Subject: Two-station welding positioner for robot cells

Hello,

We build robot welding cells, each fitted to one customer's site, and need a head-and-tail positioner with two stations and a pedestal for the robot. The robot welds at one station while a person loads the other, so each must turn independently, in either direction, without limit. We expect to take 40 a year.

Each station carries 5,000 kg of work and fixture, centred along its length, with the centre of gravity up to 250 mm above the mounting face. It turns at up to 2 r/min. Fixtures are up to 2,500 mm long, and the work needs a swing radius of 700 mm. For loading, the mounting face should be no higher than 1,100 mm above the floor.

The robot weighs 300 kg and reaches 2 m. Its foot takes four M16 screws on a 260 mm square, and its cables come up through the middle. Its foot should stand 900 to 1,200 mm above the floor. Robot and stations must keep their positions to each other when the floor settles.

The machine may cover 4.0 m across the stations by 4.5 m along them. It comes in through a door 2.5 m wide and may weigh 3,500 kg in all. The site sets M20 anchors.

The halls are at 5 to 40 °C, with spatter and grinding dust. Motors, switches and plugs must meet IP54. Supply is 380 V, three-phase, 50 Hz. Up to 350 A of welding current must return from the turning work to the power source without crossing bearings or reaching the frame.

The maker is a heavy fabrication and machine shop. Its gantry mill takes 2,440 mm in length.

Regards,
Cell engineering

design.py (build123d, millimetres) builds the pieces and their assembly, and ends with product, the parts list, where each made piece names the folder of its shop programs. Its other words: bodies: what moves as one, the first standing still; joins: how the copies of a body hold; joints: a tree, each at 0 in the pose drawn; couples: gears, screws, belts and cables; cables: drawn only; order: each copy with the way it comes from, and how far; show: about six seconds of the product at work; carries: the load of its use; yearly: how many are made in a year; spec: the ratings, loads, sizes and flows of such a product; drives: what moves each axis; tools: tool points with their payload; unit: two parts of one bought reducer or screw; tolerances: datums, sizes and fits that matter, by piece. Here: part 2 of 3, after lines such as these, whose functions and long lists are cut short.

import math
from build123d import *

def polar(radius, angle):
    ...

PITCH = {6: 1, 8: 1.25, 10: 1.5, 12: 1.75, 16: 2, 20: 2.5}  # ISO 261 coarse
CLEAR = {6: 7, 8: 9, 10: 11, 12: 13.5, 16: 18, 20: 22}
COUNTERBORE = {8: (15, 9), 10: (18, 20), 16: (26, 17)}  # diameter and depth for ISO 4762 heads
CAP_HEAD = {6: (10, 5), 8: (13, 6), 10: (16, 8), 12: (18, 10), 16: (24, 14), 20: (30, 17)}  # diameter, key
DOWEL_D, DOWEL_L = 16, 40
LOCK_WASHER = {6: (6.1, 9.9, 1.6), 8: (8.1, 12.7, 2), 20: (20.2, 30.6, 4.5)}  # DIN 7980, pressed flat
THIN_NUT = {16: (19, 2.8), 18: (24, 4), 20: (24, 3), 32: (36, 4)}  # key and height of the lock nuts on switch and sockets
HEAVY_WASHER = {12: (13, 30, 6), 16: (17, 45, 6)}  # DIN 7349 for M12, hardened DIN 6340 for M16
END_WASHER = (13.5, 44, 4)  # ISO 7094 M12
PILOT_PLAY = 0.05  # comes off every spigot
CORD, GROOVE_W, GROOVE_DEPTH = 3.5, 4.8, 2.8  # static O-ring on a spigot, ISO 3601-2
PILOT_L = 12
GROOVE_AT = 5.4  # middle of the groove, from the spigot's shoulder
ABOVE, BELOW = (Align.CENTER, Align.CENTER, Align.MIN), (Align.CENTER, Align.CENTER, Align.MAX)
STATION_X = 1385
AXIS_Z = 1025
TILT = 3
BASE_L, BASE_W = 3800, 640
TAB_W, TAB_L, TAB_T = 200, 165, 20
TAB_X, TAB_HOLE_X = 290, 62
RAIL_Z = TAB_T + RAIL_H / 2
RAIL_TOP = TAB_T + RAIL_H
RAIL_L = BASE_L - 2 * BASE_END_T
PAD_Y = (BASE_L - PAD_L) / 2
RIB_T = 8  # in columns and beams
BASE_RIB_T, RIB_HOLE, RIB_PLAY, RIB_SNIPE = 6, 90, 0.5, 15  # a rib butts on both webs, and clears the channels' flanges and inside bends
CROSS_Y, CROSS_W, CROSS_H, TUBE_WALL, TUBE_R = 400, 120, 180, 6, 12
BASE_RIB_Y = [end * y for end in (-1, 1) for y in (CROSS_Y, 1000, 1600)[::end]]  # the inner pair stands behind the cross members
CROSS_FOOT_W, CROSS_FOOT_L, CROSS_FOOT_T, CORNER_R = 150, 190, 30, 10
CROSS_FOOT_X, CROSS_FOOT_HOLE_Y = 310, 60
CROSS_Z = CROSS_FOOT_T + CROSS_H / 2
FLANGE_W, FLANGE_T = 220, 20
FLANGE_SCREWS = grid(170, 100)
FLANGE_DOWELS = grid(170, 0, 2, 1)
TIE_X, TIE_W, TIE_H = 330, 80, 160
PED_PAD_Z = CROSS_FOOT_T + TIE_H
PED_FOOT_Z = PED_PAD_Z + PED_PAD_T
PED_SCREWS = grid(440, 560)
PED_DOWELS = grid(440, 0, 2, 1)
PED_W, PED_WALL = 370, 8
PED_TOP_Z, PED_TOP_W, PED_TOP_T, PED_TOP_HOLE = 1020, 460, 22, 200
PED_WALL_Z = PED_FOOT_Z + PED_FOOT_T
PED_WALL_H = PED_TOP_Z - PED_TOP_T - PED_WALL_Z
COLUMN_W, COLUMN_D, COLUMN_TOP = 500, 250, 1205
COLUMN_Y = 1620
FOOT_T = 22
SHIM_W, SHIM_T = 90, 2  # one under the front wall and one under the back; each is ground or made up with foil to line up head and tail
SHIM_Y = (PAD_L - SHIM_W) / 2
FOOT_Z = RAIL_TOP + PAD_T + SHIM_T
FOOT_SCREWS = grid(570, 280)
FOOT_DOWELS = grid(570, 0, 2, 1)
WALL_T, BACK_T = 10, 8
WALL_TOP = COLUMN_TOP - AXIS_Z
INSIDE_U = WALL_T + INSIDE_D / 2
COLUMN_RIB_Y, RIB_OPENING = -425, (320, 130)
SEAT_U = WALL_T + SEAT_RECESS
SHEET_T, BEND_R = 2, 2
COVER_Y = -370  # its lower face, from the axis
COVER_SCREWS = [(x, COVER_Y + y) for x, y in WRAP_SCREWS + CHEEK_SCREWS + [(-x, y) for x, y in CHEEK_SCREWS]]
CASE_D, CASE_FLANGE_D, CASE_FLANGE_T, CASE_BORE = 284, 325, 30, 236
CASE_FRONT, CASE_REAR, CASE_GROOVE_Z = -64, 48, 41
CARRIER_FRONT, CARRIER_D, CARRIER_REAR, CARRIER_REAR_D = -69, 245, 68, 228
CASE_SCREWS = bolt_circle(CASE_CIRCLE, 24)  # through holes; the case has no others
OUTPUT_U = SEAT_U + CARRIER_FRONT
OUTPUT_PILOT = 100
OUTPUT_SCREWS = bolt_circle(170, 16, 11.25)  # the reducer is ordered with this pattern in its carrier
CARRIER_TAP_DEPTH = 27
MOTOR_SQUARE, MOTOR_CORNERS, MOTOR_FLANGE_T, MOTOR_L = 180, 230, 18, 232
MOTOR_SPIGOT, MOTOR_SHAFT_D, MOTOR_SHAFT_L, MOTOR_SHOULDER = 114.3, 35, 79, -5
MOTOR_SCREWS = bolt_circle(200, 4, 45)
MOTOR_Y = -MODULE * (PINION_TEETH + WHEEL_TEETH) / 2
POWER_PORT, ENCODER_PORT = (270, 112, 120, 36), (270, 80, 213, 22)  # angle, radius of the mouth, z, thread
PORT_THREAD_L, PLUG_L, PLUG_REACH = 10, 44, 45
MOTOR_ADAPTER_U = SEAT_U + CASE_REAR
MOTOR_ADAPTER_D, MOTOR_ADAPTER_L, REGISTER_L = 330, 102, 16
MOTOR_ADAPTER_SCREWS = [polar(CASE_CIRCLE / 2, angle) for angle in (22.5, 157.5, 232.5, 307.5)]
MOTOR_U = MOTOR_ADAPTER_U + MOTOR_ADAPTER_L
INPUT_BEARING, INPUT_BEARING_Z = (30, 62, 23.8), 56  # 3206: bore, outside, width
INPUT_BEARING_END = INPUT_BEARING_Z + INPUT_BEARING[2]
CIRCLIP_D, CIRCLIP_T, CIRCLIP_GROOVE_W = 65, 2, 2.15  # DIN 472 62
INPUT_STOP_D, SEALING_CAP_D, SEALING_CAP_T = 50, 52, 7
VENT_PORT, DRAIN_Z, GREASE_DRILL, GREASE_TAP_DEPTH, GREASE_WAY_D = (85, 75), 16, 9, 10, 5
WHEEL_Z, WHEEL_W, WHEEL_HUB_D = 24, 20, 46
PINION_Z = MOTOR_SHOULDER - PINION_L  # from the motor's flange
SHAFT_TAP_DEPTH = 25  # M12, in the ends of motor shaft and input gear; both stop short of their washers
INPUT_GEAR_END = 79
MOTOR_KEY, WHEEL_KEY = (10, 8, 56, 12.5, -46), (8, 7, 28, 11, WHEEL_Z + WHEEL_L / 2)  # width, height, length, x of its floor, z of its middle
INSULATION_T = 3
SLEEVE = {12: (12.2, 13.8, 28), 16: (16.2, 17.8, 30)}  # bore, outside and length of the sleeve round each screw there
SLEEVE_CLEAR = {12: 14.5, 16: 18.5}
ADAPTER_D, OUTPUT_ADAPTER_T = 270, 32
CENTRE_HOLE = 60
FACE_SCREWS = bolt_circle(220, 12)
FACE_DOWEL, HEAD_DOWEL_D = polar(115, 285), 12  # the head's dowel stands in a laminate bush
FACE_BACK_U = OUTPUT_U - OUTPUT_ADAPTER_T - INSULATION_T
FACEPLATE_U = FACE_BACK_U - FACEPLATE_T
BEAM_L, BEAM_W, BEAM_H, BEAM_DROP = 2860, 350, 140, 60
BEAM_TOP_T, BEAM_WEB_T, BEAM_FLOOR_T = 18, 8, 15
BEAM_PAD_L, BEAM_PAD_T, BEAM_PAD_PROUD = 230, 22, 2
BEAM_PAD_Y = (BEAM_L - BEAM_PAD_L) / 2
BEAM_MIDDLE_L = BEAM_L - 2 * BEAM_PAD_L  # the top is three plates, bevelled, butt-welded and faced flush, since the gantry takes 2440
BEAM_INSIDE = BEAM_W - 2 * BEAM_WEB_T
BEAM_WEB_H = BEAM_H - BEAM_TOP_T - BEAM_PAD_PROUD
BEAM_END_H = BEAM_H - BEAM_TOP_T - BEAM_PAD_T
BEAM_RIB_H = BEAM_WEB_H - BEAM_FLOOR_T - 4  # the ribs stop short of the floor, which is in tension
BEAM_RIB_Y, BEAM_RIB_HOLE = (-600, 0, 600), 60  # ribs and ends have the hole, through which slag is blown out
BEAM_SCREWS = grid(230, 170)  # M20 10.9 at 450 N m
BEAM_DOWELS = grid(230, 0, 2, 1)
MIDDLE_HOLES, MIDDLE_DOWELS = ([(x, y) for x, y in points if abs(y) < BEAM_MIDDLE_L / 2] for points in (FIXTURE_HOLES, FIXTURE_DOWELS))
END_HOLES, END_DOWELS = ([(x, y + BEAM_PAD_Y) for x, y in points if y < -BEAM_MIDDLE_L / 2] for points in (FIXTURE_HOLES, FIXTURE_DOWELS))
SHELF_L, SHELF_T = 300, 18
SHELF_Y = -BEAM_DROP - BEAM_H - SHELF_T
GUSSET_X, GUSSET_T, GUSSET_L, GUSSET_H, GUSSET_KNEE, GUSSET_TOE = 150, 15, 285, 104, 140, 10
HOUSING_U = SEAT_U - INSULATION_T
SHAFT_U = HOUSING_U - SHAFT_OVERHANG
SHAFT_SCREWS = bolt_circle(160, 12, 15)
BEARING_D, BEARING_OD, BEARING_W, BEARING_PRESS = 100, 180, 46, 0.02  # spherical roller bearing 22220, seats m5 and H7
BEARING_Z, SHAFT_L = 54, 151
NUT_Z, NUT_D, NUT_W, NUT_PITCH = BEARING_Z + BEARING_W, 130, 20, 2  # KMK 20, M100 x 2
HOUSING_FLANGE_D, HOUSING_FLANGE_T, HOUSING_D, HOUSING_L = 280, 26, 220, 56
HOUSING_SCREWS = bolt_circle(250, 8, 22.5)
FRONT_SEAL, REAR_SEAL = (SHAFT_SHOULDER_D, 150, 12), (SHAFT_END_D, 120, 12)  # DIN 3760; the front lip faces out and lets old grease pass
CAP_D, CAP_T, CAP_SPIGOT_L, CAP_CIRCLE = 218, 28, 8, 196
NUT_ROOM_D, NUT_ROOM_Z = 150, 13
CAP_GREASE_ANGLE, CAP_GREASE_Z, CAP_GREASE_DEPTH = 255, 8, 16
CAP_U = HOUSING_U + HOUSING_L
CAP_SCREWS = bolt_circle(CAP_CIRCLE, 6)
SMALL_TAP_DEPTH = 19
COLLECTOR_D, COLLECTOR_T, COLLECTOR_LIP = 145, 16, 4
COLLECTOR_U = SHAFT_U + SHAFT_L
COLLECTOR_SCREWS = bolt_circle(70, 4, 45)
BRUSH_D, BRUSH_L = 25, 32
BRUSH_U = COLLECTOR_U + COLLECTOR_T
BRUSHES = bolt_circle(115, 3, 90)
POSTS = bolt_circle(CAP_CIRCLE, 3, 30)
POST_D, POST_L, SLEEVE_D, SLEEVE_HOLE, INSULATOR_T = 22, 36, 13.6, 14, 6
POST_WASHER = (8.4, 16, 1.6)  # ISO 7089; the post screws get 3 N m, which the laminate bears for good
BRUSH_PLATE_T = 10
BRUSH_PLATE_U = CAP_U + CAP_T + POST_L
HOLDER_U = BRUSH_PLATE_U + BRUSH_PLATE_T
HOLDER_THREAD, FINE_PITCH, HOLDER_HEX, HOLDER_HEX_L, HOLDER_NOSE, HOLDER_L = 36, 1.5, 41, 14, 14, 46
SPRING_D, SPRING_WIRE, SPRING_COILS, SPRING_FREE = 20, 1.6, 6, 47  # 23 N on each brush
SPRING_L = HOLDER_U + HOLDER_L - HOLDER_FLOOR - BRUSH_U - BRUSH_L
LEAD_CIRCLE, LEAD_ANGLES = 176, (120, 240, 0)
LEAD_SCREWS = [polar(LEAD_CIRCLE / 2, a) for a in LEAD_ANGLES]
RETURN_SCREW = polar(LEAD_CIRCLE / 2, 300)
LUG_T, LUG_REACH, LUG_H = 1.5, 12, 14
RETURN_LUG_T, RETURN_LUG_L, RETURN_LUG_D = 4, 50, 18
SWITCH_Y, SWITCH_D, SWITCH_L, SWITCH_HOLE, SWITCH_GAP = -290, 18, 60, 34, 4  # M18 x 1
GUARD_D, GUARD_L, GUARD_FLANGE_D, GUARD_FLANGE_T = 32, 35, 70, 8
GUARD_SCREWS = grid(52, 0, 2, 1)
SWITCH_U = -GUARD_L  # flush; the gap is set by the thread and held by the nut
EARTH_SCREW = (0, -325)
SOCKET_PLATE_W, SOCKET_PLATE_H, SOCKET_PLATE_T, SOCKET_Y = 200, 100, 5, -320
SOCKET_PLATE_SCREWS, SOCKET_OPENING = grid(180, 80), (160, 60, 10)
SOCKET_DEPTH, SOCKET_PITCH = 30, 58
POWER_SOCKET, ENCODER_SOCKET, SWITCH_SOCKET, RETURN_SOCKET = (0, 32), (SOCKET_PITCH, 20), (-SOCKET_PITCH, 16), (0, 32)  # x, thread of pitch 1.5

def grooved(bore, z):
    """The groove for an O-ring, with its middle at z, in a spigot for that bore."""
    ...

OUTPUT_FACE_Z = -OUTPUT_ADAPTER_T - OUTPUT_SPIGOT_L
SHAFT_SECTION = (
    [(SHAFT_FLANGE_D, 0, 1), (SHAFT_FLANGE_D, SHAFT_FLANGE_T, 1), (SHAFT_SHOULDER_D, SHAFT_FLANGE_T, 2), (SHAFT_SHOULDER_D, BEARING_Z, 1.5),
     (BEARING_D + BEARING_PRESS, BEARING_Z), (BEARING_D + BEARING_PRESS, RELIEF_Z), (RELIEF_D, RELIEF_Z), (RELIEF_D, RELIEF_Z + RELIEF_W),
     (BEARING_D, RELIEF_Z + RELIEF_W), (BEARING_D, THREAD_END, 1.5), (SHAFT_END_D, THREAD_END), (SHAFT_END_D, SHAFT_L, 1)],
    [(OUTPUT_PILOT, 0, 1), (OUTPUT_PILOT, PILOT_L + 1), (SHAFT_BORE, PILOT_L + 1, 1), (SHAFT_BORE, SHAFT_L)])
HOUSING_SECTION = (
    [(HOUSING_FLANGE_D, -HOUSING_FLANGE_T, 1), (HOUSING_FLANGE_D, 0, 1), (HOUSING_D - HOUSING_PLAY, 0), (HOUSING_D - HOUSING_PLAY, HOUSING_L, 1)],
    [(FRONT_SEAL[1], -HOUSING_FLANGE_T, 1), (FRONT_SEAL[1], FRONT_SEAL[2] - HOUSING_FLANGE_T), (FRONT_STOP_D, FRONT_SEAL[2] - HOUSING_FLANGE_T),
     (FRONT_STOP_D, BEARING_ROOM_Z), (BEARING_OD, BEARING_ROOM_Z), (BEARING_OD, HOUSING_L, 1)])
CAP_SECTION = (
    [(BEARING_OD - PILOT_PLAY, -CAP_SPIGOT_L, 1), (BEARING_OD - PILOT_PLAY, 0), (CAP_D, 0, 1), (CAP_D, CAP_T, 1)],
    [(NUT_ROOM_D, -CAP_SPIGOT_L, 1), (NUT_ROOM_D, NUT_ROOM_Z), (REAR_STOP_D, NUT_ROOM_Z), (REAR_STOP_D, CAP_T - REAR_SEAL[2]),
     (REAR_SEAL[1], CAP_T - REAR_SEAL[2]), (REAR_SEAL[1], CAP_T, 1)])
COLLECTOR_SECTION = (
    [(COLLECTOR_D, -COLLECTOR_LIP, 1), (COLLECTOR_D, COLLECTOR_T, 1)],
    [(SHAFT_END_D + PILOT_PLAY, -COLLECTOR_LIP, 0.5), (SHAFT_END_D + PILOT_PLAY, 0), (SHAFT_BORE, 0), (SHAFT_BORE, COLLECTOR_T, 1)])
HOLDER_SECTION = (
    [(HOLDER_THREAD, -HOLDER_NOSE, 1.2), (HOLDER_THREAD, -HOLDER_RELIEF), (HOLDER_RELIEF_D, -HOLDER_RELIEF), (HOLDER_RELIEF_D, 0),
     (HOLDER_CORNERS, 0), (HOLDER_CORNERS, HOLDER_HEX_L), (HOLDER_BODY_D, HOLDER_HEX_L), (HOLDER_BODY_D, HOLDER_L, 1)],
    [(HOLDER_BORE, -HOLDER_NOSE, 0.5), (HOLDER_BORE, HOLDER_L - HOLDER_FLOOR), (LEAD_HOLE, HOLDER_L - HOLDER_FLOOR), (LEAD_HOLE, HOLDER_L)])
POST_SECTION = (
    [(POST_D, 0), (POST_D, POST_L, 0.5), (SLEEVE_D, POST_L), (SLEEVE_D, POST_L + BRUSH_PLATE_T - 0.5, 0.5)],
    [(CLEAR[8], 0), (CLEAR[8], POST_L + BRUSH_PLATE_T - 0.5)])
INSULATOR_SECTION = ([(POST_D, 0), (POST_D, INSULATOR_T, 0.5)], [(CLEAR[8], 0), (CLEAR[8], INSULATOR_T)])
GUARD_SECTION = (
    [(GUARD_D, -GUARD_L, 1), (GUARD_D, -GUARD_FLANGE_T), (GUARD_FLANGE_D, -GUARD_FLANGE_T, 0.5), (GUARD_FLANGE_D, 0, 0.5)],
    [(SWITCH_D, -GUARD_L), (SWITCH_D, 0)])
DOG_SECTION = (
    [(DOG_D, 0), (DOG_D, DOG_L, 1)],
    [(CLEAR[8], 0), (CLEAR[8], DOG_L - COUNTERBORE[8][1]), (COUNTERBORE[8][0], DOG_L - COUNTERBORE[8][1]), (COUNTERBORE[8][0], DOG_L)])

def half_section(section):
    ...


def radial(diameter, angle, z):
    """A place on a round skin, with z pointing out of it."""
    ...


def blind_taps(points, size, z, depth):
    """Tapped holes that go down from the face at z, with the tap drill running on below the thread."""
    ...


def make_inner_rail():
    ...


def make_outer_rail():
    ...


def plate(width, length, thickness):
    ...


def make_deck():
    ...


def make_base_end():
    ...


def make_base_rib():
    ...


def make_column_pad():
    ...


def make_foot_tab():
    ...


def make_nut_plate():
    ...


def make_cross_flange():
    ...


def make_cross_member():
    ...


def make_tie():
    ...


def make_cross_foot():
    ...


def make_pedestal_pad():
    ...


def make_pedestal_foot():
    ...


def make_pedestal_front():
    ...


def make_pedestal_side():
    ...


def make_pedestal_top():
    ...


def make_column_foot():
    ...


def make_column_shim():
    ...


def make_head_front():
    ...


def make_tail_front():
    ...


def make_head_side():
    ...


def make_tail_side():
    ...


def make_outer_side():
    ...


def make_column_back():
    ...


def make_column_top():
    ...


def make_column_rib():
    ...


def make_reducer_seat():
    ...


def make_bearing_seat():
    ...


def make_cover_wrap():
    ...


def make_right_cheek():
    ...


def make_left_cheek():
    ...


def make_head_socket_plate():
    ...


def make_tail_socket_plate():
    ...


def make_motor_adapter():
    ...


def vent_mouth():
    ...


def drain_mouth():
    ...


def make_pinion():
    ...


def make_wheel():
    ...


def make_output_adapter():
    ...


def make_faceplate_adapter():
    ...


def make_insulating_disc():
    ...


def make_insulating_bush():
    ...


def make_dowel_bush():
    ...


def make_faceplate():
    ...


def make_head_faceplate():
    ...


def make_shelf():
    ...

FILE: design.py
def make_gusset():
    with BuildPart() as part:
        with BuildSketch():
            Polygon((0, 0), (0, -GUSSET_H), (GUSSET_KNEE, -GUSSET_H), (GUSSET_L, -GUSSET_TOE), (GUSSET_L, 0), align=None)
        extrude(amount=GUSSET_T)
    return part.part


def fixture_plate(length, taps, dowels):
    with BuildPart() as part:
        with BuildSketch():
            Rectangle(BEAM_W, length)
        extrude(amount=BEAM_TOP_T)
        with Locations(*taps):
            Hole(12 / 2)
        with Locations(*dowels):
            Hole(DOWEL_D / 2)
    return part.part


def make_beam_top():
    return fixture_plate(BEAM_MIDDLE_L, MIDDLE_HOLES, MIDDLE_DOWELS)


def make_beam_top_end():
    return fixture_plate(BEAM_PAD_L, END_HOLES, END_DOWELS)


def make_beam_web():
    return plate(BEAM_L, BEAM_WEB_H, BEAM_WEB_T)


def make_beam_floor():
    return plate(BEAM_INSIDE, BEAM_MIDDLE_L, BEAM_FLOOR_T)


def make_beam_pad():
    with BuildPart() as part:
        with BuildSketch():
            Rectangle(BEAM_INSIDE, BEAM_PAD_L)
        extrude(amount=BEAM_PAD_T)
        with Locations(*BEAM_SCREWS):
            Hole(20 / 2)
        with Locations(*BEAM_DOWELS):
            Hole(DOWEL_D / 2)
    return part.part


def cross_plate(height):
    with BuildPart() as part:
        with BuildSketch():
            Rectangle(BEAM_INSIDE, height)
            Circle(BEAM_RIB_HOLE / 2, mode=Mode.SUBTRACT)
        extrude(amount=RIB_T)
    return part.part


def make_beam_end():
    return cross_plate(BEAM_END_H)


def make_beam_rib():
    return cross_plate(BEAM_RIB_H)

# ---------------------------------------------------------------- tailstock, welding return and zero switch


def turned(section):
    with BuildPart() as part:
        revolve(half_section(section), Axis.Z)
    return part.part


def make_tail_shaft():
    with BuildPart() as part:
        revolve(half_section(SHAFT_SECTION), Axis.Z)
        with Locations(*SHAFT_SCREWS):
            Hole(16 / 2)
        add(blind_taps(COLLECTOR_SCREWS, 8, SHAFT_L, SMALL_TAP_DEPTH), mode=Mode.SUBTRACT)
    return part.part


def make_tail_housing():
    with BuildPart() as part:
        revolve(half_section(HOUSING_SECTION), Axis.Z)
        with Locations(*HOUSING_SCREWS):
            Hole(SLEEVE_CLEAR[12] / 2)
        add(blind_taps(CAP_SCREWS, 8, HOUSING_L, SMALL_TAP_DEPTH), mode=Mode.SUBTRACT)
    return part.part


def make_bearing_cap():
    with BuildPart() as part:
        revolve(half_section(CAP_SECTION), Axis.Z)
        with Locations(*CAP_SCREWS):
            Hole(CLEAR[8] / 2)
        with Locations(*POSTS):
            Hole(8 / 2)
        with Locations(radial(CAP_D, CAP_GREASE_ANGLE, CAP_GREASE_Z)):
            for diameter, depth in ((10, GREASE_TAP_DEPTH), (GREASE_DRILL, CAP_GREASE_DEPTH), (GREASE_WAY_D, (CAP_D - NUT_ROOM_D) / 2 + 2)):
                Cylinder(diameter / 2, depth, align=BELOW, mode=Mode.SUBTRACT)
            with Locations((0, 0, -CAP_GREASE_DEPTH)):
                Cone(0, GREASE_DRILL / 2, 0.3 * GREASE_DRILL, align=BELOW, mode=Mode.SUBTRACT)  # the drill's point
    return part.part


def make_collector_ring():
    with BuildPart() as part:
        revolve(half_section(COLLECTOR_SECTION), Axis.Z)
        with Locations(Plane.XY.offset(COLLECTOR_T)), Locations(*COLLECTOR_SCREWS):
            CounterBoreHole(CLEAR[8] / 2, COUNTERBORE[8][0] / 2, COUNTERBORE[8][1])
    return part.part


def make_brush_plate():
    with BuildPart() as part:
        with BuildSketch():
            Circle(CAP_D / 2)
            Circle(CENTRE_HOLE / 2, mode=Mode.SUBTRACT)
        extrude(amount=BRUSH_PLATE_T)
        for points, diameter in ((BRUSHES, HOLDER_THREAD), (POSTS, SLEEVE_HOLE), (LEAD_SCREWS, 6), ([RETURN_SCREW], 8)):
            with Locations(*points):
                Hole(diameter / 2)
    return part.part


def make_brush_holder():
    with BuildPart() as part:
        revolve(half_section(HOLDER_SECTION), Axis.Z)
        with BuildSketch():
            RegularPolygon(HOLDER_HEX / 2, 6, major_radius=False)
        extrude(amount=HOLDER_L, both=True, mode=Mode.INTERSECT)
    return part.part


def ring(bore, outside, width):
    with BuildPart() as part:
        with BuildSketch():
            Circle(outside / 2)
            Circle(bore / 2, mode=Mode.SUBTRACT)
        extrude(amount=width)
    return part.part


def make_brush_spring():
    return ring(SPRING_D - 2 * SPRING_WIRE, SPRING_D, SPRING_L)


def make_insulator_post():
    return turned(POST_SECTION)


def make_insulator_washer():
    return turned(INSULATOR_SECTION)


def make_switch_guard():
    with BuildPart() as part:
        revolve(half_section(GUARD_SECTION), Axis.Z)
        with Locations(*GUARD_SCREWS):
            Hole(CLEAR[6] / 2)
    return part.part


def make_switch_dog():
    return turned(DOG_SECTION)

# ---------------------------------------------------------------- bought units

# The rotor as (diameter, end of that step): shaft, front journal, magnets, rear journal, brake disc, stub, encoder disc.
ROTOR_STEPS = [(MOTOR_SHAFT_D, MOTOR_SHOULDER), (40, 30), (105, 140), (30, 165), (120, 175), (15, 210), (60, 214)]


def make_reducer_case():
    pilot = CASE_D - PILOT_PLAY
    section = ([(CASE_D, CASE_FRONT, 2), (CASE_D, -CASE_FLANGE_T), (CASE_FLANGE_D, -CASE_FLANGE_T, 1), (CASE_FLANGE_D, 0, 1), (pilot, 0),
                *grooved(CASE_D, CASE_GROOVE_Z), (pilot, CASE_REAR, 1)],
               [(CARRIER_D + 0.2, CASE_FRONT), (CARRIER_D + 0.2, -46), (CASE_BORE, -46), (CASE_BORE, -18), (216, -18), (216, 18), (CASE_BORE, 18), (CASE_BORE, CASE_REAR)])
    with BuildPart() as part:
        revolve(half_section(section), Axis.Z)
        with Locations(*CASE_SCREWS):
            Hole(CLEAR[12] / 2)
    return part.part


def make_reducer_carrier():
    race, recess = CASE_BORE - 0.1, CARRIER_FRONT + PILOT_L + 1
    section = ([(CARRIER_D, CARRIER_FRONT, 1), (CARRIER_D, -47), (race, -47), (race, -18.05), (215, -18.05), (215, 18.05), (race, 18.05), (race, CASE_REAR - 2),
                (CARRIER_REAR_D, CASE_REAR - 2), (CARRIER_REAR_D, CARRIER_REAR, 1)],
               [(OUTPUT_PILOT, CARRIER_FRONT, 1), (OUTPUT_PILOT, recess), (36.2, recess), (36.2, CASE_REAR + 4), (60, CASE_REAR + 4), (60, CARRIER_REAR)])
    with BuildPart() as part:
        revolve(half_section(section), Axis.Z)
        with Locations(Plane.XY.offset(CARRIER_FRONT)), Locations(*OUTPUT_SCREWS):
            Cylinder(16 / 2, CARRIER_TAP_DEPTH, align=ABOVE, mode=Mode.SUBTRACT)
    return part.part


def make_input_gear():
    """Sun gear, sold with the reducer, its shank finished to order; z = 0 is the reducer's rear face."""
    shank = INPUT_BEARING[0]
    section = ([(36, -20, 1), (36, 4), (32, 4), (32, 14), (42, 14, 1), (42, WHEEL_Z), (shank, WHEEL_Z), (shank, INPUT_GEAR_END, 1)], [(0, -20), (0, INPUT_GEAR_END)])
    with BuildPart() as part:
        revolve(half_section(section), Axis.Z)
        add(parallel_key(WHEEL_KEY), mode=Mode.SUBTRACT)
        with Locations((0, 0, INPUT_GEAR_END)):
            Hole(12 / 2, SHAFT_TAP_DEPTH)
    return part.part


def make_input_bearing_inner_ring():
    """The inner ring, with its two rows of balls as one band"""
    bore, _, w = INPUT_BEARING
    return turned(([(42, 0), (42, 3), (54, 3, 2), (54, w - 3, 2), (42, w - 3), (42, w)], [(bore, 0, 1), (bore, w, 1)]))


def make_input_bearing_outer_ring():
    d, w = INPUT_BEARING[1] - 0.02, INPUT_BEARING[2]
    return turned(([(d, 0, 1), (d, w, 1)], [(51, 0), (51, 3.4), (54.1, 4.95), (54.1, w - 4.95), (51, w - 3.4), (51, w)]))


def make_circlip():
    with BuildPart() as part:
        with BuildSketch():
            Circle(CIRCLIP_D / 2)
            Circle(CIRCLIP_D / 2 - 5.5, mode=Mode.SUBTRACT)
            Rectangle(CIRCLIP_D, 14, align=(Align.MIN, Align.CENTER), mode=Mode.SUBTRACT)
        extrude(amount=CIRCLIP_T)
    return part.part


def rotor_section(play):
    """The rotor, or with play the room that it turns in."""
    outside, z = [], -MOTOR_SHAFT_L
    for (d, end), (after, _) in zip(ROTOR_STEPS, ROTOR_STEPS[1:] + [(0, 0)]):
        end += play if d > after else -play
        outside += [(d + 2 * play, z), (d + 2 * play, end)]
        z = end
    return outside, [(0, -MOTOR_SHAFT_L), (0, z)]


def mouth(port):
    """The end of a receptacle on the motor: z points out of it, and y toward the motor's flange."""
    angle, radius, z, _ = port
    return radial(2 * radius, angle, z)


def make_servo_motor():
    with BuildPart() as part:
        with BuildSketch():
            Rectangle(MOTOR_SQUARE, MOTOR_SQUARE)
            Circle(MOTOR_CORNERS / 2, mode=Mode.INTERSECT)
        extrude(amount=MOTOR_FLANGE_T)
        with BuildSketch():
            RegularPolygon(86, 8, major_radius=False, rotation=22.5)
        extrude(amount=152)
        Cylinder(80, 195, align=ABOVE)  # brake
        Cylinder(55, MOTOR_L, align=ABOVE)  # encoder
        chamfer(part.edges().sort_by(Axis.Z)[-1], 4)
        Cylinder((MOTOR_SPIGOT - PILOT_PLAY) / 2, 3.2, align=BELOW)
        for port in (POWER_PORT, ENCODER_PORT):
            with Locations(mouth(port)):
                Cylinder(port[3] / 2, port[1], align=BELOW)
        with Locations(*MOTOR_SCREWS):
            Hole(CLEAR[12] / 2)
        revolve(half_section(rotor_section(0.05)), Axis.Z, mode=Mode.SUBTRACT)
    return part.part


def parallel_key(key):
    width, height, length, x, z = key
    with BuildPart(mode=Mode.PRIVATE) as part:
        with BuildSketch(Plane.YZ.offset(x)):
            with Locations((0, z)):
                SlotOverall(length, width, rotation=90)
        extrude(amount=height)
    return part.part


def make_servo_motor_rotor():
    with BuildPart() as part:
        revolve(half_section(rotor_section(0)), Axis.Z)
        add(parallel_key(MOTOR_KEY), mode=Mode.SUBTRACT)
        with Locations((0, 0, -MOTOR_SHAFT_L)):
            Cylinder(12 / 2, SHAFT_TAP_DEPTH, align=ABOVE, mode=Mode.SUBTRACT)
    return part.part


def make_bearing_inner_ring():
    """The inner ring, with its two rows of rollers as one band"""
    return turned(([(126, 0), (126, 4), (158, 4, 3), (158, BEARING_W - 4, 3), (126, BEARING_W - 4), (126, BEARING_W)], [(BEARING_D, 0, 2), (BEARING_D, BEARING_W, 2)]))


def make_bearing_outer_ring():
    d, w = BEARING_OD - 0.02, BEARING_W
    return turned(([(d, 0, 2), (d, w, 2)], [(152, 0), (152, 3.95), (158.1, 6.95), (158.1, w - 6.95), (152, w - 3.95), (152, w)]))


def make_lock_nut():
    with BuildPart() as part:
        revolve(half_section(([(120, 0), (NUT_D, 5), (NUT_D, NUT_W, 1)], [(BEARING_D, 0), (BEARING_D, NUT_W)])), Axis.Z)
        with PolarLocations(NUT_D / 2, 4):
            Box(8, 10, 2 * NUT_W, mode=Mode.SUBTRACT)
    return part.part


def lip_seal(shaft, bore, width):
    """As it sits; its rubber skin, like the sealing cap's, is sold 0.3 over the bore"""
    return turned(([(bore, 0, 0.5), (bore, width, 0.5)], [(shaft + 4, 0), (shaft, width / 2 - 0.5), (shaft, width / 2 + 0.5), (shaft + 4, width)]))


def o_ring(bore):
    with BuildPart() as part:
        Torus((bore + CORD) / 2, CORD / 2)
    return part.part


def disc(diameter, length):
    with BuildPart() as part:
        Cylinder(diameter / 2, length, align=ABOVE)
    return part.part


def dowel(diameter):
    return turned(([(diameter, 0, diameter / 10), (diameter, DOWEL_L, diameter / 10)], [(0, 0), (0, DOWEL_L)]))


def screw(section, top, key, socket):
    with BuildPart() as part:
        revolve(half_section((section, [(0, section[0][1]), (0, top)])), Axis.Z)
        with BuildSketch(Plane.XY.offset(top)):
            RegularPolygon(key / 2, 6, major_radius=False)
        extrude(amount=-socket, mode=Mode.SUBTRACT)
    return part.part


def cap_screw(size, length):
    head, key = CAP_HEAD[size]
    return screw([(size, -length, 0.6), (size, 0), (head, 0), (head, size, size / 10)], size, key, 0.55 * size)


def hex_bolt(length):
    """M12."""
    with BuildPart() as part:
        revolve(half_section(([(12, -length, 0.6), (12, 0)], [(0, -length), (0, 0)])), Axis.Z)
        with BuildSketch():
            RegularPolygon(18 / 2, 6, major_radius=False)
        extrude(amount=7.5)
    return part.part


def sleeve(size):
    """An insulating sleeve up from z = 0, with its washer below."""
    (bore, outside, length), washer = SLEEVE[size], HEAVY_WASHER[size][1]
    return turned(([(washer, -INSULATION_T), (washer, 0), (outside, 0), (outside, length)], [(bore, -INSULATION_T), (bore, length)]))


def button_screw(length):
    return screw([(6, -length, 0.6), (6, 0), (10.5, 0), (10.5, 0.5), (9.5, 1.3), (5, 3.3)], 3.3, 4, 2)


def fitting(thread, depth, key, collar, nose_d, nose):
    """A threaded shank down from z = 0, a hexagon and a round nose: grease nipple, vent plug, panel socket."""
    with BuildPart() as part:
        Cylinder(thread / 2, depth, align=BELOW)
        with BuildSketch():
            RegularPolygon(key / 2, 6, major_radius=False)
        extrude(amount=collar)
        Cylinder(nose_d / 2, collar + nose, align=ABOVE)
    return part.part

def socket(thread):
    with BuildPart() as part:
        add(fitting(thread, SOCKET_DEPTH, thread + 6, 6, thread - 2, 20))
        with Locations((0, 0, 26)):
            Hole(thread / 2 - 3, 14)
        with Locations((0, thread / 2 - 3, 19)):
            Box(2, 2, 14)  # key for the plug
    return part.part


def plug(thread):
    """An angled plug. Its coupling nut goes over the motor's receptacle, whose mouth is z = 0, and its cable leaves along +y."""
    with BuildPart() as part:
        with Locations((0, 0, -PORT_THREAD_L)):
            Cylinder(thread / 2 + 3, 2 * PORT_THREAD_L, align=ABOVE)
        Cylinder(thread / 2 - 1, PLUG_L, align=ABOVE)
        with BuildSketch(Plane.XZ):
            with Locations((0, PLUG_L - thread / 2)):
                Circle(thread / 3)
        extrude(amount=-PLUG_REACH)
        Cylinder(thread / 2, PORT_THREAD_L, align=BELOW, mode=Mode.SUBTRACT)
    return part.part


def thin_nut(size):
    key, height = THIN_NUT[size]
    with BuildPart() as part:
        with BuildSketch():
            RegularPolygon(key / 2, 6, major_radius=False)
            Circle(size / 2, mode=Mode.SUBTRACT)
        extrude(amount=height)
    return part.part


def make_lug():
    with BuildPart() as part:
        with BuildSketch():
            SlotCenterPoint((-LUG_REACH / 2, 0), (0, 0), 12)
            Circle(3.2, mode=Mode.SUBTRACT)
        extrude(amount=LUG_T)
        with Locations((-LUG_REACH, 0)):
            Cylinder(3.5, LUG_H, align=ABOVE)
    return part.part


def make_return_lug():
    with BuildPart() as part:
        with BuildSketch():
            SlotCenterPoint((0, -10), (0, 0), 22)
            Circle(4.2, mode=Mode.SUBTRACT)
        extrude(amount=RETURN_LUG_T)
        with BuildSketch(Plane.XZ.offset(RETURN_LUG_L)):
            with Locations((0, RETURN_LUG_D / 2 + 0.5)):
                Circle(RETURN_LUG_D / 2)
        extrude(amount=-32)
    return part.part

# ---------------------------------------------------------------- places
# The four ends count left head, right head, left tail, right tail.

FLIP = Rot(180, 0, 0)
ACROSS = Rot(90, 0, 0)  # a plate stood up across the beams
ALONG = Plane.YZ.location  # a plate stood up along them
SIDES = [Pos(-STATION_X, 0, 0), Pos(STATION_X, 0, 0) * Rot(0, 0, 180)]  # +x points to the pedestal
HALVES = [Rot(0, 0, 0), Rot(0, 0, 180)]
ENDS = [Pos(x, 0, 0) * half for half in HALVES for x in (-STATION_X, STATION_X)]  # -y points away from the beam
FACES = [end * Pos(0, -COLUMN_Y, AXIS_Z) * ACROSS for end in ENDS]
HEADS, TAILS = FACES[:2], FACES[2:]
OUTWARD = (-1, 1, 1, -1)  # the way along each column's x that leads away from the pedestal
PANELS = [face * Plane((out * COLUMN_W / 2, SOCKET_Y, INSIDE_U), x_dir=(0, 0, 1), z_dir=(out, 0, 0)).location for face, out in zip(FACES, OUTWARD)]
HEAD_PANELS, TAIL_PANELS = PANELS[:2], PANELS[2:]
GEAR_CASES = [head * Pos(0, 0, MOTOR_ADAPTER_U) for head in HEADS]
MOTORS = [head * Pos(0, MOTOR_Y, MOTOR_U) for head in HEADS]
ROTORS = [motor * Rot(0, 0, -90) for motor in MOTORS]  # a gap of the pinion takes the wheel's lowest tooth
AXES = [Pos(x, 0, AXIS_Z) * Rot(0, -TILT, 0) for x in (-STATION_X, STATION_X)]
HUBS = [axis * half * Pos(0, -COLUMN_Y, 0) * ACROSS for half in HALVES for axis in AXES]
HEAD_HUBS, TAIL_HUBS = HUBS[:2], HUBS[2:]
BEAMS = [axis * Pos(0, 0, -BEAM_DROP) for axis in AXES]
BEAM_PADS = [beam * half * Pos(0, -BEAM_PAD_Y, -BEAM_H) for half in HALVES for beam in BEAMS]
PADS = [end * Pos(0, -PAD_Y, 0) for end in ENDS]
CROSS_JOINTS = [side * Pos(BASE_W / 2 + FLANGE_T, y, CROSS_Z) * ALONG for side in SIDES for y in (-CROSS_Y, CROSS_Y)]
RAIL = Plane((-BASE_W / 2, 0, RAIL_Z), x_dir=(0, 0, 1), z_dir=(0, 1, 0)).location


def at(frames, z=0, points=((0, 0),), turn=Location()):
    """A place at each of the points in each of the frames."""
    return [frame * Pos(x, y, z) * turn for frame in frames for x, y in points]


def side_walls(ends, way):
    """The places of the side walls of these columns: the outer ones (way +1) or the inner ones (-1)."""
    return [FACES[e] * Pos(way * OUTWARD[e] * (COLUMN_W - WALL_T) / 2 - WALL_T / 2, 0, INSIDE_U) * Rot(0, 90, 0) for e in ends]


def copies(piece, places):
    return [place * piece for place in places]


if __name__ == "__main__":
    FLOOR = [Location()]
    m16x40, m16x50, m6x12, big_dowel = cap_screw(16, 40), cap_screw(16, 50), cap_screw(6, 12), dowel(DOWEL_D)
    beam_web_z = -BEAM_TOP_T - BEAM_WEB_H / 2
    head_nipples = at(HEAD_HUBS, OUTPUT_U + OUTPUT_FACE_Z - 1, turn=FLIP)  # taper threads, 1 short of the skin
    shaft_ends = at(ROTORS, PINION_Z, turn=FLIP) + at(GEAR_CASES, INPUT_BEARING_END)
    head_sleeves, tail_sleeves = at(HEAD_HUBS, FACEPLATE_U, FACE_SCREWS), at(TAILS, HOUSING_U - HOUSING_FLANGE_T, HOUSING_SCREWS)
    cap_port = radial(CAP_D + 2, CAP_GREASE_ANGLE, CAP_GREASE_Z)
    lead_lugs = [tail * Rot(0, 0, a) * Pos(LEAD_CIRCLE / 2, 0, HOLDER_U) for tail in TAILS for a in LEAD_ANGLES]
    assembly = Compound(children=[
        *copies(make_inner_rail(), [side * HALVES[1] * RAIL for side in SIDES]),  # Inner rail
        *copies(make_outer_rail(), [side * RAIL for side in SIDES]),  # Outer rail
        *copies(make_base_rib(), at(SIDES, RAIL_Z, [(0, y + BASE_RIB_T / 2) for y in BASE_RIB_Y], ACROSS)),  # Base rib
        *copies(make_nut_plate(), at(CROSS_JOINTS, -FLANGE_T)),  # Nut plate
        *copies(make_base_end(), at(ENDS, RAIL_Z, [(0, -RAIL_L / 2)], ACROSS)),  # Base end
        *copies(make_column_pad(), at(PADS, RAIL_TOP)),  # Column pad
        *copies(make_deck(), at(SIDES, RAIL_TOP)),  # Deck
        *copies(make_foot_tab(), [end * Pos(0, (TAB_L - BASE_L) / 2, 0) * half * Pos(TAB_X, 0, 0) for end in ENDS for half in HALVES]),  # Foot tab
        *copies(make_cross_member(), at(HALVES, CROSS_Z, [(0, -CROSS_Y)], ALONG)),  # Cross member
        *copies(make_tie(), at(HALVES, CROSS_FOOT_T + TIE_H / 2, [(TIE_X, 0)], ACROSS)),  # Tie
        *copies(make_cross_flange(), CROSS_JOINTS),  # Cross flange
        *copies(make_cross_foot(), at(HALVES, 0, [(x, (CROSS_W - CROSS_FOOT_L) / 2 - CROSS_Y) for x in (-CROSS_FOOT_X, CROSS_FOOT_X)], HALVES[1])),  # Cross foot
        Pos(0, 0, PED_PAD_Z) * make_pedestal_pad(),  # Pedestal pad-1
        *copies(m16x40, at(CROSS_JOINTS, FLANGE_T, FLANGE_SCREWS)),  # Frame screw
        *copies(big_dowel, at(CROSS_JOINTS, -FLANGE_T, FLANGE_DOWELS)),  # Frame dowel

        Pos(0, 0, PED_FOOT_Z) * make_pedestal_foot(),  # Pedestal foot-1
        *copies(make_pedestal_front(), at(HALVES, PED_WALL_Z + PED_WALL_H / 2, [(0, PED_W / 2)], ACROSS)),  # Pedestal front
        *copies(make_pedestal_side(), at(HALVES, PED_WALL_Z + PED_WALL_H / 2, [(-PED_W / 2, 0)], ALONG)),  # Pedestal side
        Pos(0, 0, PED_TOP_Z - PED_TOP_T) * make_pedestal_top(),  # Pedestal top-1
        *copies(cap_screw(16, 30), at(FLOOR, PED_WALL_Z - COUNTERBORE[16][1], PED_SCREWS)),  # Pedestal screw, thread lock
        *copies(big_dowel, at(FLOOR, PED_FOOT_Z - DOWEL_L / 2, PED_DOWELS)),  # Pedestal dowel

        *copies(make_column_shim(), [pad * half * Pos(0, SHIM_Y, FOOT_Z - SHIM_T) for pad in PADS for half in HALVES]),  # Column shim
        *copies(make_column_foot(), at(PADS, FOOT_Z)),  # Column foot
        *copies(make_head_front(), HEADS),  # Head front
        *copies(make_tail_front(), TAILS),  # Tail front
        *copies(make_head_side(), side_walls((0, 1), -1)),  # Head side
        *copies(make_tail_side(), side_walls((2, 3), -1)),  # Tail side
        *copies(make_outer_side(), side_walls(range(4), 1)),  # Outer side
        *copies(make_column_back(), at(FACES, COLUMN_D - BACK_T)),  # Column back
        *copies(make_column_top(), at(FACES, INSIDE_U, [(0, WALL_TOP)], ACROSS)),  # Column top
        *copies(make_column_rib(), at(FACES, INSIDE_U, [(0, COLUMN_RIB_Y)], ACROSS)),  # Column rib
        *copies(make_reducer_seat(), at(HEADS, WALL_T)),  # Reducer seat
        *copies(make_bearing_seat(), at(TAILS, WALL_T)),  # Bearing seat
        *copies(ring(*LOCK_WASHER[20]), at(PADS, FOOT_Z + FOOT_T, FOOT_SCREWS)),  # Lock washer
        *copies(cap_screw(20, 50), at(PADS, FOOT_Z + FOOT_T + LOCK_WASHER[20][2], FOOT_SCREWS)),  # Column screw
        *copies(big_dowel, at(PADS, RAIL_TOP, FOOT_DOWELS)),  # Column dowel

        *copies(make_cover_wrap(), at(FACES, COLUMN_D, [(0, COVER_Y)])),  # Cover wrap
        *copies(make_left_cheek(), at(FACES, COLUMN_D, [(0, COVER_Y)])),  # Left cheek
        *copies(make_right_cheek(), at(FACES, COLUMN_D, [(0, COVER_Y)])),  # Right cheek
        *copies(button_screw(10), at(FACES, COLUMN_D + SHEET_T, COVER_SCREWS)),  # Cover screw

        *copies(make_reducer_case(), at(HEADS, SEAT_U)),  # Reducer case
        *copies(make_reducer_carrier(), at(HEAD_HUBS, SEAT_U)),  # Reducer carrier
        *copies(cap_screw(12, 50), at(HEADS, SEAT_U - CASE_FLANGE_T, CASE_SCREWS, FLIP)),  # Reducer screw, thread lock
        *copies(o_ring(278), at(HEADS, SEAT_U + CASE_GROOVE_Z)),  # Case O-ring
        *copies(make_motor_adapter(), GEAR_CASES),  # Motor adapter
        *copies(cap_screw(10, 120), at(GEAR_CASES, MOTOR_ADAPTER_L - COUNTERBORE[10][1], MOTOR_ADAPTER_SCREWS)),  # Motor adapter screw, thread lock
        *copies(make_input_bearing_inner_ring(), at(GEAR_CASES, INPUT_BEARING_Z)),  # Input bearing inner ring
        *copies(make_input_bearing_outer_ring(), at(GEAR_CASES, INPUT_BEARING_Z)),  # Input bearing outer ring
        *copies(make_circlip(), at(GEAR_CASES, INPUT_BEARING_Z - CIRCLIP_T)),  # Circlip
        *copies(make_input_gear(), GEAR_CASES),  # Input gear
        *copies(parallel_key(WHEEL_KEY), GEAR_CASES),  # Wheel key
        *copies(make_wheel(), at(GEAR_CASES, WHEEL_Z)),  # Wheel
        *copies(disc(SEALING_CAP_D, SEALING_CAP_T), at(GEAR_CASES, MOTOR_ADAPTER_L - SEALING_CAP_T)),  # Sealing cap
        *copies(fitting(10, 8, 11, 4, 6.5, 8), head_nipples + at(TAILS, CAP_U, turn=cap_port)),  # Grease nipple
        *copies(fitting(10, 8, 11, 4, 9, 3), at(at(GEAR_CASES, turn=vent_mouth()), 1)),  # Vent plug
        *copies(fitting(10, 8, 11, 4, 9, 1), at(at(GEAR_CASES, turn=drain_mouth()), 1)),  # Drain plug
        *copies(make_servo_motor(), MOTORS),  # Servo motor
        *copies(make_servo_motor_rotor(), ROTORS),  # Servo motor rotor
        *copies(parallel_key(MOTOR_KEY), ROTORS),  # Key
        *copies(make_pinion(), ROTORS),  # Pinion
        *copies(ring(*END_WASHER), shaft_ends),  # Gear washer
        *copies(hex_bolt(25), at(shaft_ends, END_WASHER[2])),  # Gear screw, thread lock
        *copies(cap_screw(12, 40), at(MOTORS, MOTOR_FLANGE_T, MOTOR_SCREWS)),  # Motor screw, thread lock

        *copies(make_output_adapter(), at(HEAD_HUBS, OUTPUT_U)),  # Output adapter
        *copies(o_ring(94), at(HEAD_HUBS, OUTPUT_U + GROOVE_AT)),  # Pilot O-ring
        *copies(m16x40, at(HEAD_HUBS, OUTPUT_U - OUTPUT_ADAPTER_T + COUNTERBORE[16][1], OUTPUT_SCREWS, FLIP)),  # Output screw, thread lock
        *copies(make_insulating_disc(), at(HEAD_HUBS, FACE_BACK_U)),  # Insulating disc
        *copies(sleeve(16), head_sleeves),  # Head sleeve
        *copies(ring(*HEAVY_WASHER[16]), at(head_sleeves, -INSULATION_T, turn=FLIP)),  # Head washer
        *copies(cap_screw(16, 65), at(head_sleeves, -INSULATION_T - HEAVY_WASHER[16][2], turn=FLIP)),  # Head screw, thread lock
        *copies(make_dowel_bush(), at(HEAD_HUBS, FACEPLATE_U, [FACE_DOWEL])),  # Dowel bush
        *copies(dowel(HEAD_DOWEL_D), at(HEAD_HUBS, FACE_BACK_U - DOWEL_L / 2, [FACE_DOWEL])),  # Head dowel
        *copies(make_faceplate_adapter(), at(TAIL_HUBS, SHAFT_U)),  # Faceplate adapter
        *copies(m16x50, at(TAIL_HUBS, FACE_BACK_U + COUNTERBORE[16][1], SHAFT_SCREWS, FLIP)),  # Shaft screw, thread lock
        *copies(make_head_faceplate(), at(HEAD_HUBS, FACEPLATE_U)),  # Head faceplate
        *copies(make_faceplate(), at(TAIL_HUBS, FACEPLATE_U)),  # Faceplate
        *copies(make_shelf(), at(HUBS, FACEPLATE_U - SHELF_L / 2, [(0, SHELF_Y)], Rot(-90, 0, 0))),  # Shelf
        *copies(make_gusset(), at(HUBS, FACEPLATE_U, [(x - GUSSET_T / 2, SHELF_Y) for x in (-GUSSET_X, GUSSET_X)], Rot(0, 90, 0))),  # Gusset
        *copies(m16x50, at(TAIL_HUBS, FACEPLATE_U, FACE_SCREWS, FLIP)),  # Faceplate screw, thread lock
        *copies(big_dowel, at(TAIL_HUBS, FACE_BACK_U - DOWEL_L / 2, [FACE_DOWEL])),  # Faceplate dowel

        *copies(make_beam_top(), at(BEAMS, -BEAM_TOP_T)),  # Beam top
        *copies(make_beam_top_end(), at(BEAM_PADS, BEAM_H - BEAM_TOP_T)),  # Beam top end
        *copies(make_beam_web(), at(BEAMS, beam_web_z, [(-BEAM_W / 2, 0), (BEAM_INSIDE / 2, 0)], ALONG)),  # Beam web
        *copies(make_beam_rib(), at(BEAMS, -BEAM_TOP_T - BEAM_RIB_H / 2, [(0, y + RIB_T / 2) for y in BEAM_RIB_Y], ACROSS)),  # Beam rib
        *copies(make_beam_floor(), at(BEAMS, BEAM_PAD_PROUD - BEAM_H)),  # Beam floor
        *copies(make_beam_pad(), BEAM_PADS),  # Beam pad
        *copies(make_beam_end(), at(BEAM_PADS, BEAM_PAD_T + BEAM_END_H / 2, [(0, RIB_T - BEAM_PAD_L / 2)], ACROSS)),  # Beam end
        *copies(cap_screw(20, 40), at(BEAM_PADS, -SHELF_T, BEAM_SCREWS, FLIP)),  # Beam screw, thread lock
        *copies(big_dowel, at(BEAM_PADS, -SHELF_T, BEAM_DOWELS)),  # Beam dowel

        *copies(make_insulating_bush(), at(TAILS, SEAT_U)),  # Insulating bush
        *copies(make_tail_housing(), at(TAILS, HOUSING_U)),  # Tail housing
        *copies(sleeve(12), tail_sleeves),  # Housing sleeve
        *copies(ring(*HEAVY_WASHER[12]), at(tail_sleeves, -INSULATION_T, turn=FLIP)),  # Housing washer
        *copies(cap_screw(12, 65), at(tail_sleeves, -INSULATION_T - HEAVY_WASHER[12][2], turn=FLIP)),  # Housing screw, thread lock
        *copies(lip_seal(*FRONT_SEAL), at(TAILS, HOUSING_U - HOUSING_FLANGE_T)),  # Front seal
        *copies(make_tail_shaft(), at(TAIL_HUBS, SHAFT_U)),  # Tail shaft
        *copies(make_bearing_inner_ring(), at(TAIL_HUBS, SHAFT_U + BEARING_Z)),  # Bearing inner ring
        *copies(make_bearing_outer_ring(), at(TAILS, SHAFT_U + BEARING_Z)),  # Bearing outer ring
        *copies(make_lock_nut(), at(TAIL_HUBS, SHAFT_U + NUT_Z)),  # Lock nut
        *copies(make_bearing_cap(), at(TAILS, CAP_U)),  # Bearing cap
        *copies(lip_seal(*REAR_SEAL), at(TAILS, CAP_U + CAP_T - REAR_SEAL[2])),  # Rear seal
        *copies(cap_screw(8, 40), at(TAILS, CAP_U + CAP_T, CAP_SCREWS)),  # Bearing cap screw

        *copies(make_collector_ring(), at(TAIL_HUBS, COLLECTOR_U)),  # Collector ring
        *copies(cap_screw(8, 20), at(TAIL_HUBS, BRUSH_U - COUNTERBORE[8][1], COLLECTOR_SCREWS)),  # Collector screw, thread lock
        *copies(make_insulator_post(), at(TAILS, CAP_U + CAP_T, POSTS)),  # Insulator post
        *copies(make_brush_plate(), at(TAILS, BRUSH_PLATE_U)),  # Brush plate
        *copies(make_insulator_washer(), at(TAILS, HOLDER_U, POSTS)),  # Insulator washer
        *copies(ring(*POST_WASHER), at(TAILS, HOLDER_U + INSULATOR_T, POSTS)),  # Post washer
        *copies(cap_screw(8, 70), at(TAILS, HOLDER_U + INSULATOR_T + POST_WASHER[2], POSTS)),  # Post screw, thread lock
        *copies(disc(BRUSH_D, BRUSH_L), at(TAILS, BRUSH_U, BRUSHES)),  # Brush
        *copies(make_brush_spring(), at(TAILS, BRUSH_U + BRUSH_L, BRUSHES)),  # Brush spring
        *copies(make_brush_holder(), at(TAILS, HOLDER_U, BRUSHES)),  # Brush holder
        *copies(make_lug(), lead_lugs),  # Brush lug
        *copies(ring(*LOCK_WASHER[6]), at(lead_lugs, LUG_T)),  # Brush lug washer
        *copies(m6x12, at(lead_lugs, LUG_T + LOCK_WASHER[6][2])),  # Brush lug screw
        *copies(make_return_lug(), at(TAILS, HOLDER_U, [RETURN_SCREW])),  # Return lug
        *copies(ring(*LOCK_WASHER[8]), at(TAILS, HOLDER_U + RETURN_LUG_T, [RETURN_SCREW])),  # Return lug washer
        *copies(cap_screw(8, 16), at(TAILS, HOLDER_U + RETURN_LUG_T + LOCK_WASHER[8][2], [RETURN_SCREW])),  # Return lug screw

        *copies(make_switch_guard(), at(HEADS, 0, [(0, SWITCH_Y)])),  # Switch guard
        *copies(disc(SWITCH_D, SWITCH_L), at(HEADS, SWITCH_U, [(0, SWITCH_Y)])),  # Zero switch
        *copies(thin_nut(SWITCH_D), at(HEADS, 0, [(0, SWITCH_Y)])),  # Switch nut
        *copies(cap_screw(6, 16), at(at(HEADS, 0, [(0, SWITCH_Y)]), -GUARD_FLANGE_T, GUARD_SCREWS, FLIP)),  # Guard screw
        *copies(make_switch_dog(), at(HEAD_HUBS, FACE_BACK_U, [(0, SWITCH_Y)])),  # Switch dog
        *copies(cap_screw(8, 55), at(HEAD_HUBS, SWITCH_U - SWITCH_GAP - COUNTERBORE[8][1], [(0, SWITCH_Y)])),  # Dog screw, thread lock

        *copies(make_head_socket_plate(), HEAD_PANELS),  # Head socket plate
        *copies(make_tail_socket_plate(), TAIL_PANELS),  # Tail socket plate
        *copies(button_screw(12), at(PANELS, SOCKET_PLATE_T, SOCKET_PLATE_SCREWS)),  # Socket plate screw
        *copies(socket(POWER_SOCKET[1]), at(HEAD_PANELS, SOCKET_PLATE_T, [(POWER_SOCKET[0], 0)])),  # Power socket
        *copies(socket(ENCODER_SOCKET[1]), at(HEAD_PANELS, SOCKET_PLATE_T, [(ENCODER_SOCKET[0], 0)])),  # Encoder socket
        *copies(socket(SWITCH_SOCKET[1]), at(HEAD_PANELS, SOCKET_PLATE_T, [(SWITCH_SOCKET[0], 0)])),  # Switch socket
        *copies(socket(RETURN_SOCKET[1]), at(TAIL_PANELS, SOCKET_PLATE_T, [(RETURN_SOCKET[0], 0)])),  # Return socket
        *copies(thin_nut(POWER_SOCKET[1]), at(HEAD_PANELS, 0, [(POWER_SOCKET[0], 0)], FLIP)),  # Power socket nut
        *copies(thin_nut(ENCODER_SOCKET[1]), at(HEAD_PANELS, 0, [(ENCODER_SOCKET[0], 0)], FLIP)),  # Encoder socket nut
        *copies(thin_nut(SWITCH_SOCKET[1]), at(HEAD_PANELS, 0, [(SWITCH_SOCKET[0], 0)], FLIP)),  # Switch socket nut
        *copies(thin_nut(RETURN_SOCKET[1]), at(TAIL_PANELS, 0, [(RETURN_SOCKET[0], 0)], FLIP)),  # Return socket nut
        *copies(plug(POWER_PORT[3]), at(MOTORS, turn=mouth(POWER_PORT))),  # Power plug
        *copies(plug(ENCODER_PORT[3]), [motor * mouth(ENCODER_PORT) * Rot(0, 0, 90 * out) for motor, out in zip(MOTORS, OUTWARD)]),  # Encoder plug
        *copies(make_lug(), at(HEADS, WALL_T, [EARTH_SCREW])),  # Earth lug
        *copies(ring(*LOCK_WASHER[6]), at(HEADS, WALL_T + LUG_T, [EARTH_SCREW])),  # Earth washer
        *copies(m6x12, at(HEADS, WALL_T + LUG_T + LOCK_WASHER[6][2], [EARTH_SCREW])),  # Earth screw
    ])

# ---------------------------------------------------------------- product

BLUE, YELLOW, GREY = "#0a69c4 paint", "#ffa70a paint", "#7c7f82 paint"
S235, S355, S690, C45 = "mild steel S235", "structural steel S355", "structural steel S690QL", "steel C45"
X, Y, Z = (1, 0, 0), (0, 1, 0), (0, 0, 1)
STATION_NAMES = ("left", "right")
# Screws that turn, shake or clamp laminate.
LOCKED = ("Pedestal screw", "Reducer screw", "Motor adapter screw", "Gear screw", "Motor screw", "Output screw", "Head screw", "Shaft screw", "Faceplate screw",
          "Beam screw", "Housing screw", "Collector screw", "Post screw", "Dog screw")


def listed(name):
    return f"{name}, thread lock" if name in LOCKED else name


def made(material, finish, *names):
    return {name: {"folder": name.lower().replace(" ", "_"), "material": material, "finish": finish} for name in names}


def thread(male, d, pitch, start, end):
    return {"male": male, "d": d, "pitch": pitch, "from": list(start), "to": list(end)}


def grease_port(mouth):
    return thread(False, 10, 1, tuple(mouth.position), tuple((mouth * Pos(0, 0, -GREASE_TAP_DEPTH)).position))


def tapped(points, size, z0, z1):
    return [thread(False, size, PITCH[size], (x, y, z0), (x, y, z1)) for x, y in points]


def bought(name, material, grams, finish=None, threads=()):
    return {"bought": name, "material": material, "grams": grams, "finish": finish or material, **({"threads": list(threads)} if threads else {})}


def panel_socket(name, size, grams):
    return bought(name, "brass", grams, "nickel", [thread(True, size, FINE_PITCH, (0, 0, 0), (0, 0, -SOCKET_DEPTH))])


def lock_nut(size, pitch, grams):
    return bought(f"thin lock nut M{size} x {pitch}", "brass", grams, "nickel", [thread(False, size, pitch, (0, 0, 0), (0, 0, THIN_NUT[size][1]))])


MOTOR = "AC servo motor 400 V 4 kW 1500 rpm 25.5 N m, 180 flange, IP65, with shaft seal, 24 V spring brake 44 N m, multi-turn absolute encoder and thermal protector"
REDUCER = ("two-stage cycloidal reducer, size 500, ratio 171, 4900 N m at 15 r/min, 12250 N m at start and stop, "
           "main bearings for 11000 N m and 40 kN, with output seal and input gear")
SMALL_BEARING = "double-row angular contact ball bearing 3206, 30 x 62 x 23.8"
BEARING = "spherical roller bearing 22220 E, 100 x 180 x 46"

pieces = {
    **made(S235, BLUE, "Inner rail", "Outer rail", "Base rib", "Nut plate", "Base end", "Column pad", "Deck", "Foot tab", "Cross member", "Tie",
           "Cross flange", "Cross foot", "Pedestal pad", "Column foot", "Head front", "Tail front", "Head side", "Tail side", "Outer side",
           "Column back", "Column top", "Column rib", "Reducer seat", "Bearing seat"),
    **made(S235, GREY, "Pedestal foot", "Pedestal front", "Pedestal side", "Pedestal top"),
    **made(S355, BLUE, "Faceplate", "Shelf", "Gusset", "Beam web", "Beam rib", "Beam floor", "Beam pad", "Beam end"),
    **made(S355, "oiled steel", "Beam top", "Beam top end"),
    **made("steel DC01", "oiled steel", "Column shim"),
    **made("steel DC01", YELLOW, "Cover wrap", "Left cheek", "Right cheek"),
    **made(C45, BLUE, "Output adapter", "Faceplate adapter", "Tail housing"),
    **made(C45, "blackened steel", "Bearing cap"),
    **made("aluminium 6061-T6", "aluminium", "Motor adapter"),
    **made("alloy steel 42CrMo4", "oiled steel", "Pinion", "Wheel"),
    **made(C45, "oiled steel", "Tail shaft"),
    **made(S235, "zinc steel", "Switch guard", "Switch dog"),
    **made(S235, "blackened steel", "Head socket plate", "Tail socket plate"),
    **made("phosphor bronze", "bronze", "Collector ring"),
    **made("brass C260", "brass", "Brush plate"),
    **made("brass C360", "brass", "Brush holder"),
    **made("stainless steel 304", "stainless steel", "Brush spring"),
    **made("phenolic laminate", "brown plastic", "Insulator post", "Insulator washer", "Insulating disc", "Insulating bush", "Dowel bush"),
    **made(S690, BLUE, "Head faceplate"),

    "Servo motor": bought(MOTOR, "steel", 16000, "black paint", [thread(True, d, FINE_PITCH, (*polar(r, a), z), (*polar(r - PORT_THREAD_L, a), z)) for a, r, z, d in (POWER_PORT, ENCODER_PORT)]),
    "Servo motor rotor": bought(MOTOR, "steel", 7000, threads=tapped([(0, 0)], 12, -MOTOR_SHAFT_L, SHAFT_TAP_DEPTH - MOTOR_SHAFT_L)),
    "Reducer case": bought(REDUCER, "steel", 20000, "blackened steel"),
    "Reducer carrier": bought(REDUCER, "steel", 36500, threads=tapped(OUTPUT_SCREWS, 16, CARRIER_FRONT, CARRIER_FRONT + CARRIER_TAP_DEPTH)),
    "Input gear": bought(REDUCER, "steel", 630, threads=tapped([(0, 0)], 12, INPUT_GEAR_END, INPUT_GEAR_END - SHAFT_TAP_DEPTH)),
    "Key": bought("parallel key DIN 6885 A 10 x 8 x 56", "steel", 34),
    "Wheel key": bought("parallel key DIN 6885 A 8 x 7 x 28", "steel", 12),
    "Input bearing inner ring": bought(SMALL_BEARING, "steel", 180),
    "Input bearing outer ring": bought(SMALL_BEARING, "steel", 110),
    "Circlip": {**bought("circlip DIN 472 62 x 2", "spring steel", 13, "blackened steel"), "flexible": True},
    "Bearing inner ring": bought(BEARING, "steel", 3100),
    "Bearing outer ring": bought(BEARING, "steel", 1800),
    "Lock nut": bought("self-locking bearing lock nut KMK 20, M100 x 2", "steel", 700, threads=[thread(False, BEARING_D, NUT_PITCH, (0, 0, 0), (0, 0, NUT_W))]),
    "Front seal": bought("shaft lip seal DIN 3760 A 120 x 150 x 12 NBR", "rubber NBR", 110, "black rubber"),
    "Rear seal": bought("shaft lip seal DIN 3760 A 90 x 120 x 12 NBR", "rubber NBR", 85, "black rubber"),
    "Sealing cap": bought("end cover seal 52 x 7 NBR", "rubber NBR", 22, "black rubber"),
    "Case O-ring": {"bought": "ORING 278x3.5"},
    "Pilot O-ring": {"bought": "ORING 94x3.5"},
    "Lock washer": bought("spring lock washer DIN 7980 20", "steel", 15, BLUE),
    "Brush lug washer": bought("spring lock washer DIN 7980 6", "steel", 0.6, "zinc steel"),
    "Earth washer": bought("spring lock washer DIN 7980 6", "steel", 0.6, "zinc steel"),
    "Return lug washer": bought("spring lock washer DIN 7980 8", "steel", 1.1, "zinc steel"),
    "Post washer": {"bought": "ISO7089 M8"},
    "Gear washer": bought("washer ISO 7094 M12, 13.5 x 44 x 4", "steel", 43),
    "Head washer": bought("hardened washer DIN 6340 M16, 17 x 45 x 6", "steel", 64, "blackened steel"),
    "Housing washer": bought("heavy washer DIN 7349 M12, 13 x 30 x 6", "steel", 27, "zinc steel"),
    "Head sleeve": bought("flange insulation sleeve M16 x 30 with washer 45 x 3, glass-epoxy G10", "FR4", 10, "green plastic"),
    "Housing sleeve": bought("flange insulation sleeve M12 x 28 with washer 30 x 3, glass-epoxy G10", "FR4", 5, "green plastic"),
    "Grease nipple": bought("grease nipple DIN 71412 A M10 x 1", "steel", 8, "zinc steel", [thread(True, 10, 1, (0, 0, 0), (0, 0, -8))]),
    "Vent plug": bought("grease relief plug M10 x 1", "steel", 8, "zinc steel", [thread(True, 10, 1, (0, 0, 0), (0, 0, -8))]),
    "Drain plug": bought("hexagon screw plug DIN 909 M10 x 1", "steel", 8, "zinc steel", [thread(True, 10, 1, (0, 0, 0), (0, 0, -8))]),
    "Brush": bought("copper-graphite earth brush 25 x 32, 120 A, with lead", "graphite", 85, "dark brown"),
    "Brush lug": bought("angled cable lug 16 mm2 M6", "copper", 6),
    "Earth lug": bought("angled cable lug 6 mm2 M6", "copper", 5),

    "Return lug": bought("tubular cable lug 70 mm2 M8", "copper", 45),
    "Zero switch": bought("inductive proximity switch M18 x 1, flush, 24 V, range 8 mm, IP67, with M12 plug", "brass", 70, "nickel", [thread(True, SWITCH_D, 1, (0, 0, 0), (0, 0, SWITCH_L))]),
    "Switch nut": lock_nut(SWITCH_D, 1, 8),
    "Power socket": panel_socket("keyed panel socket M32, 4 + 2 poles, 630 V 50 A, IP67, with sealed back shell", POWER_SOCKET[1], 180),
    "Encoder socket": panel_socket("keyed panel socket M20, 12 poles, shielded, IP67", ENCODER_SOCKET[1], 70),
    "Switch socket": panel_socket("keyed panel socket M16, 4 poles, IP67", SWITCH_SOCKET[1], 40),
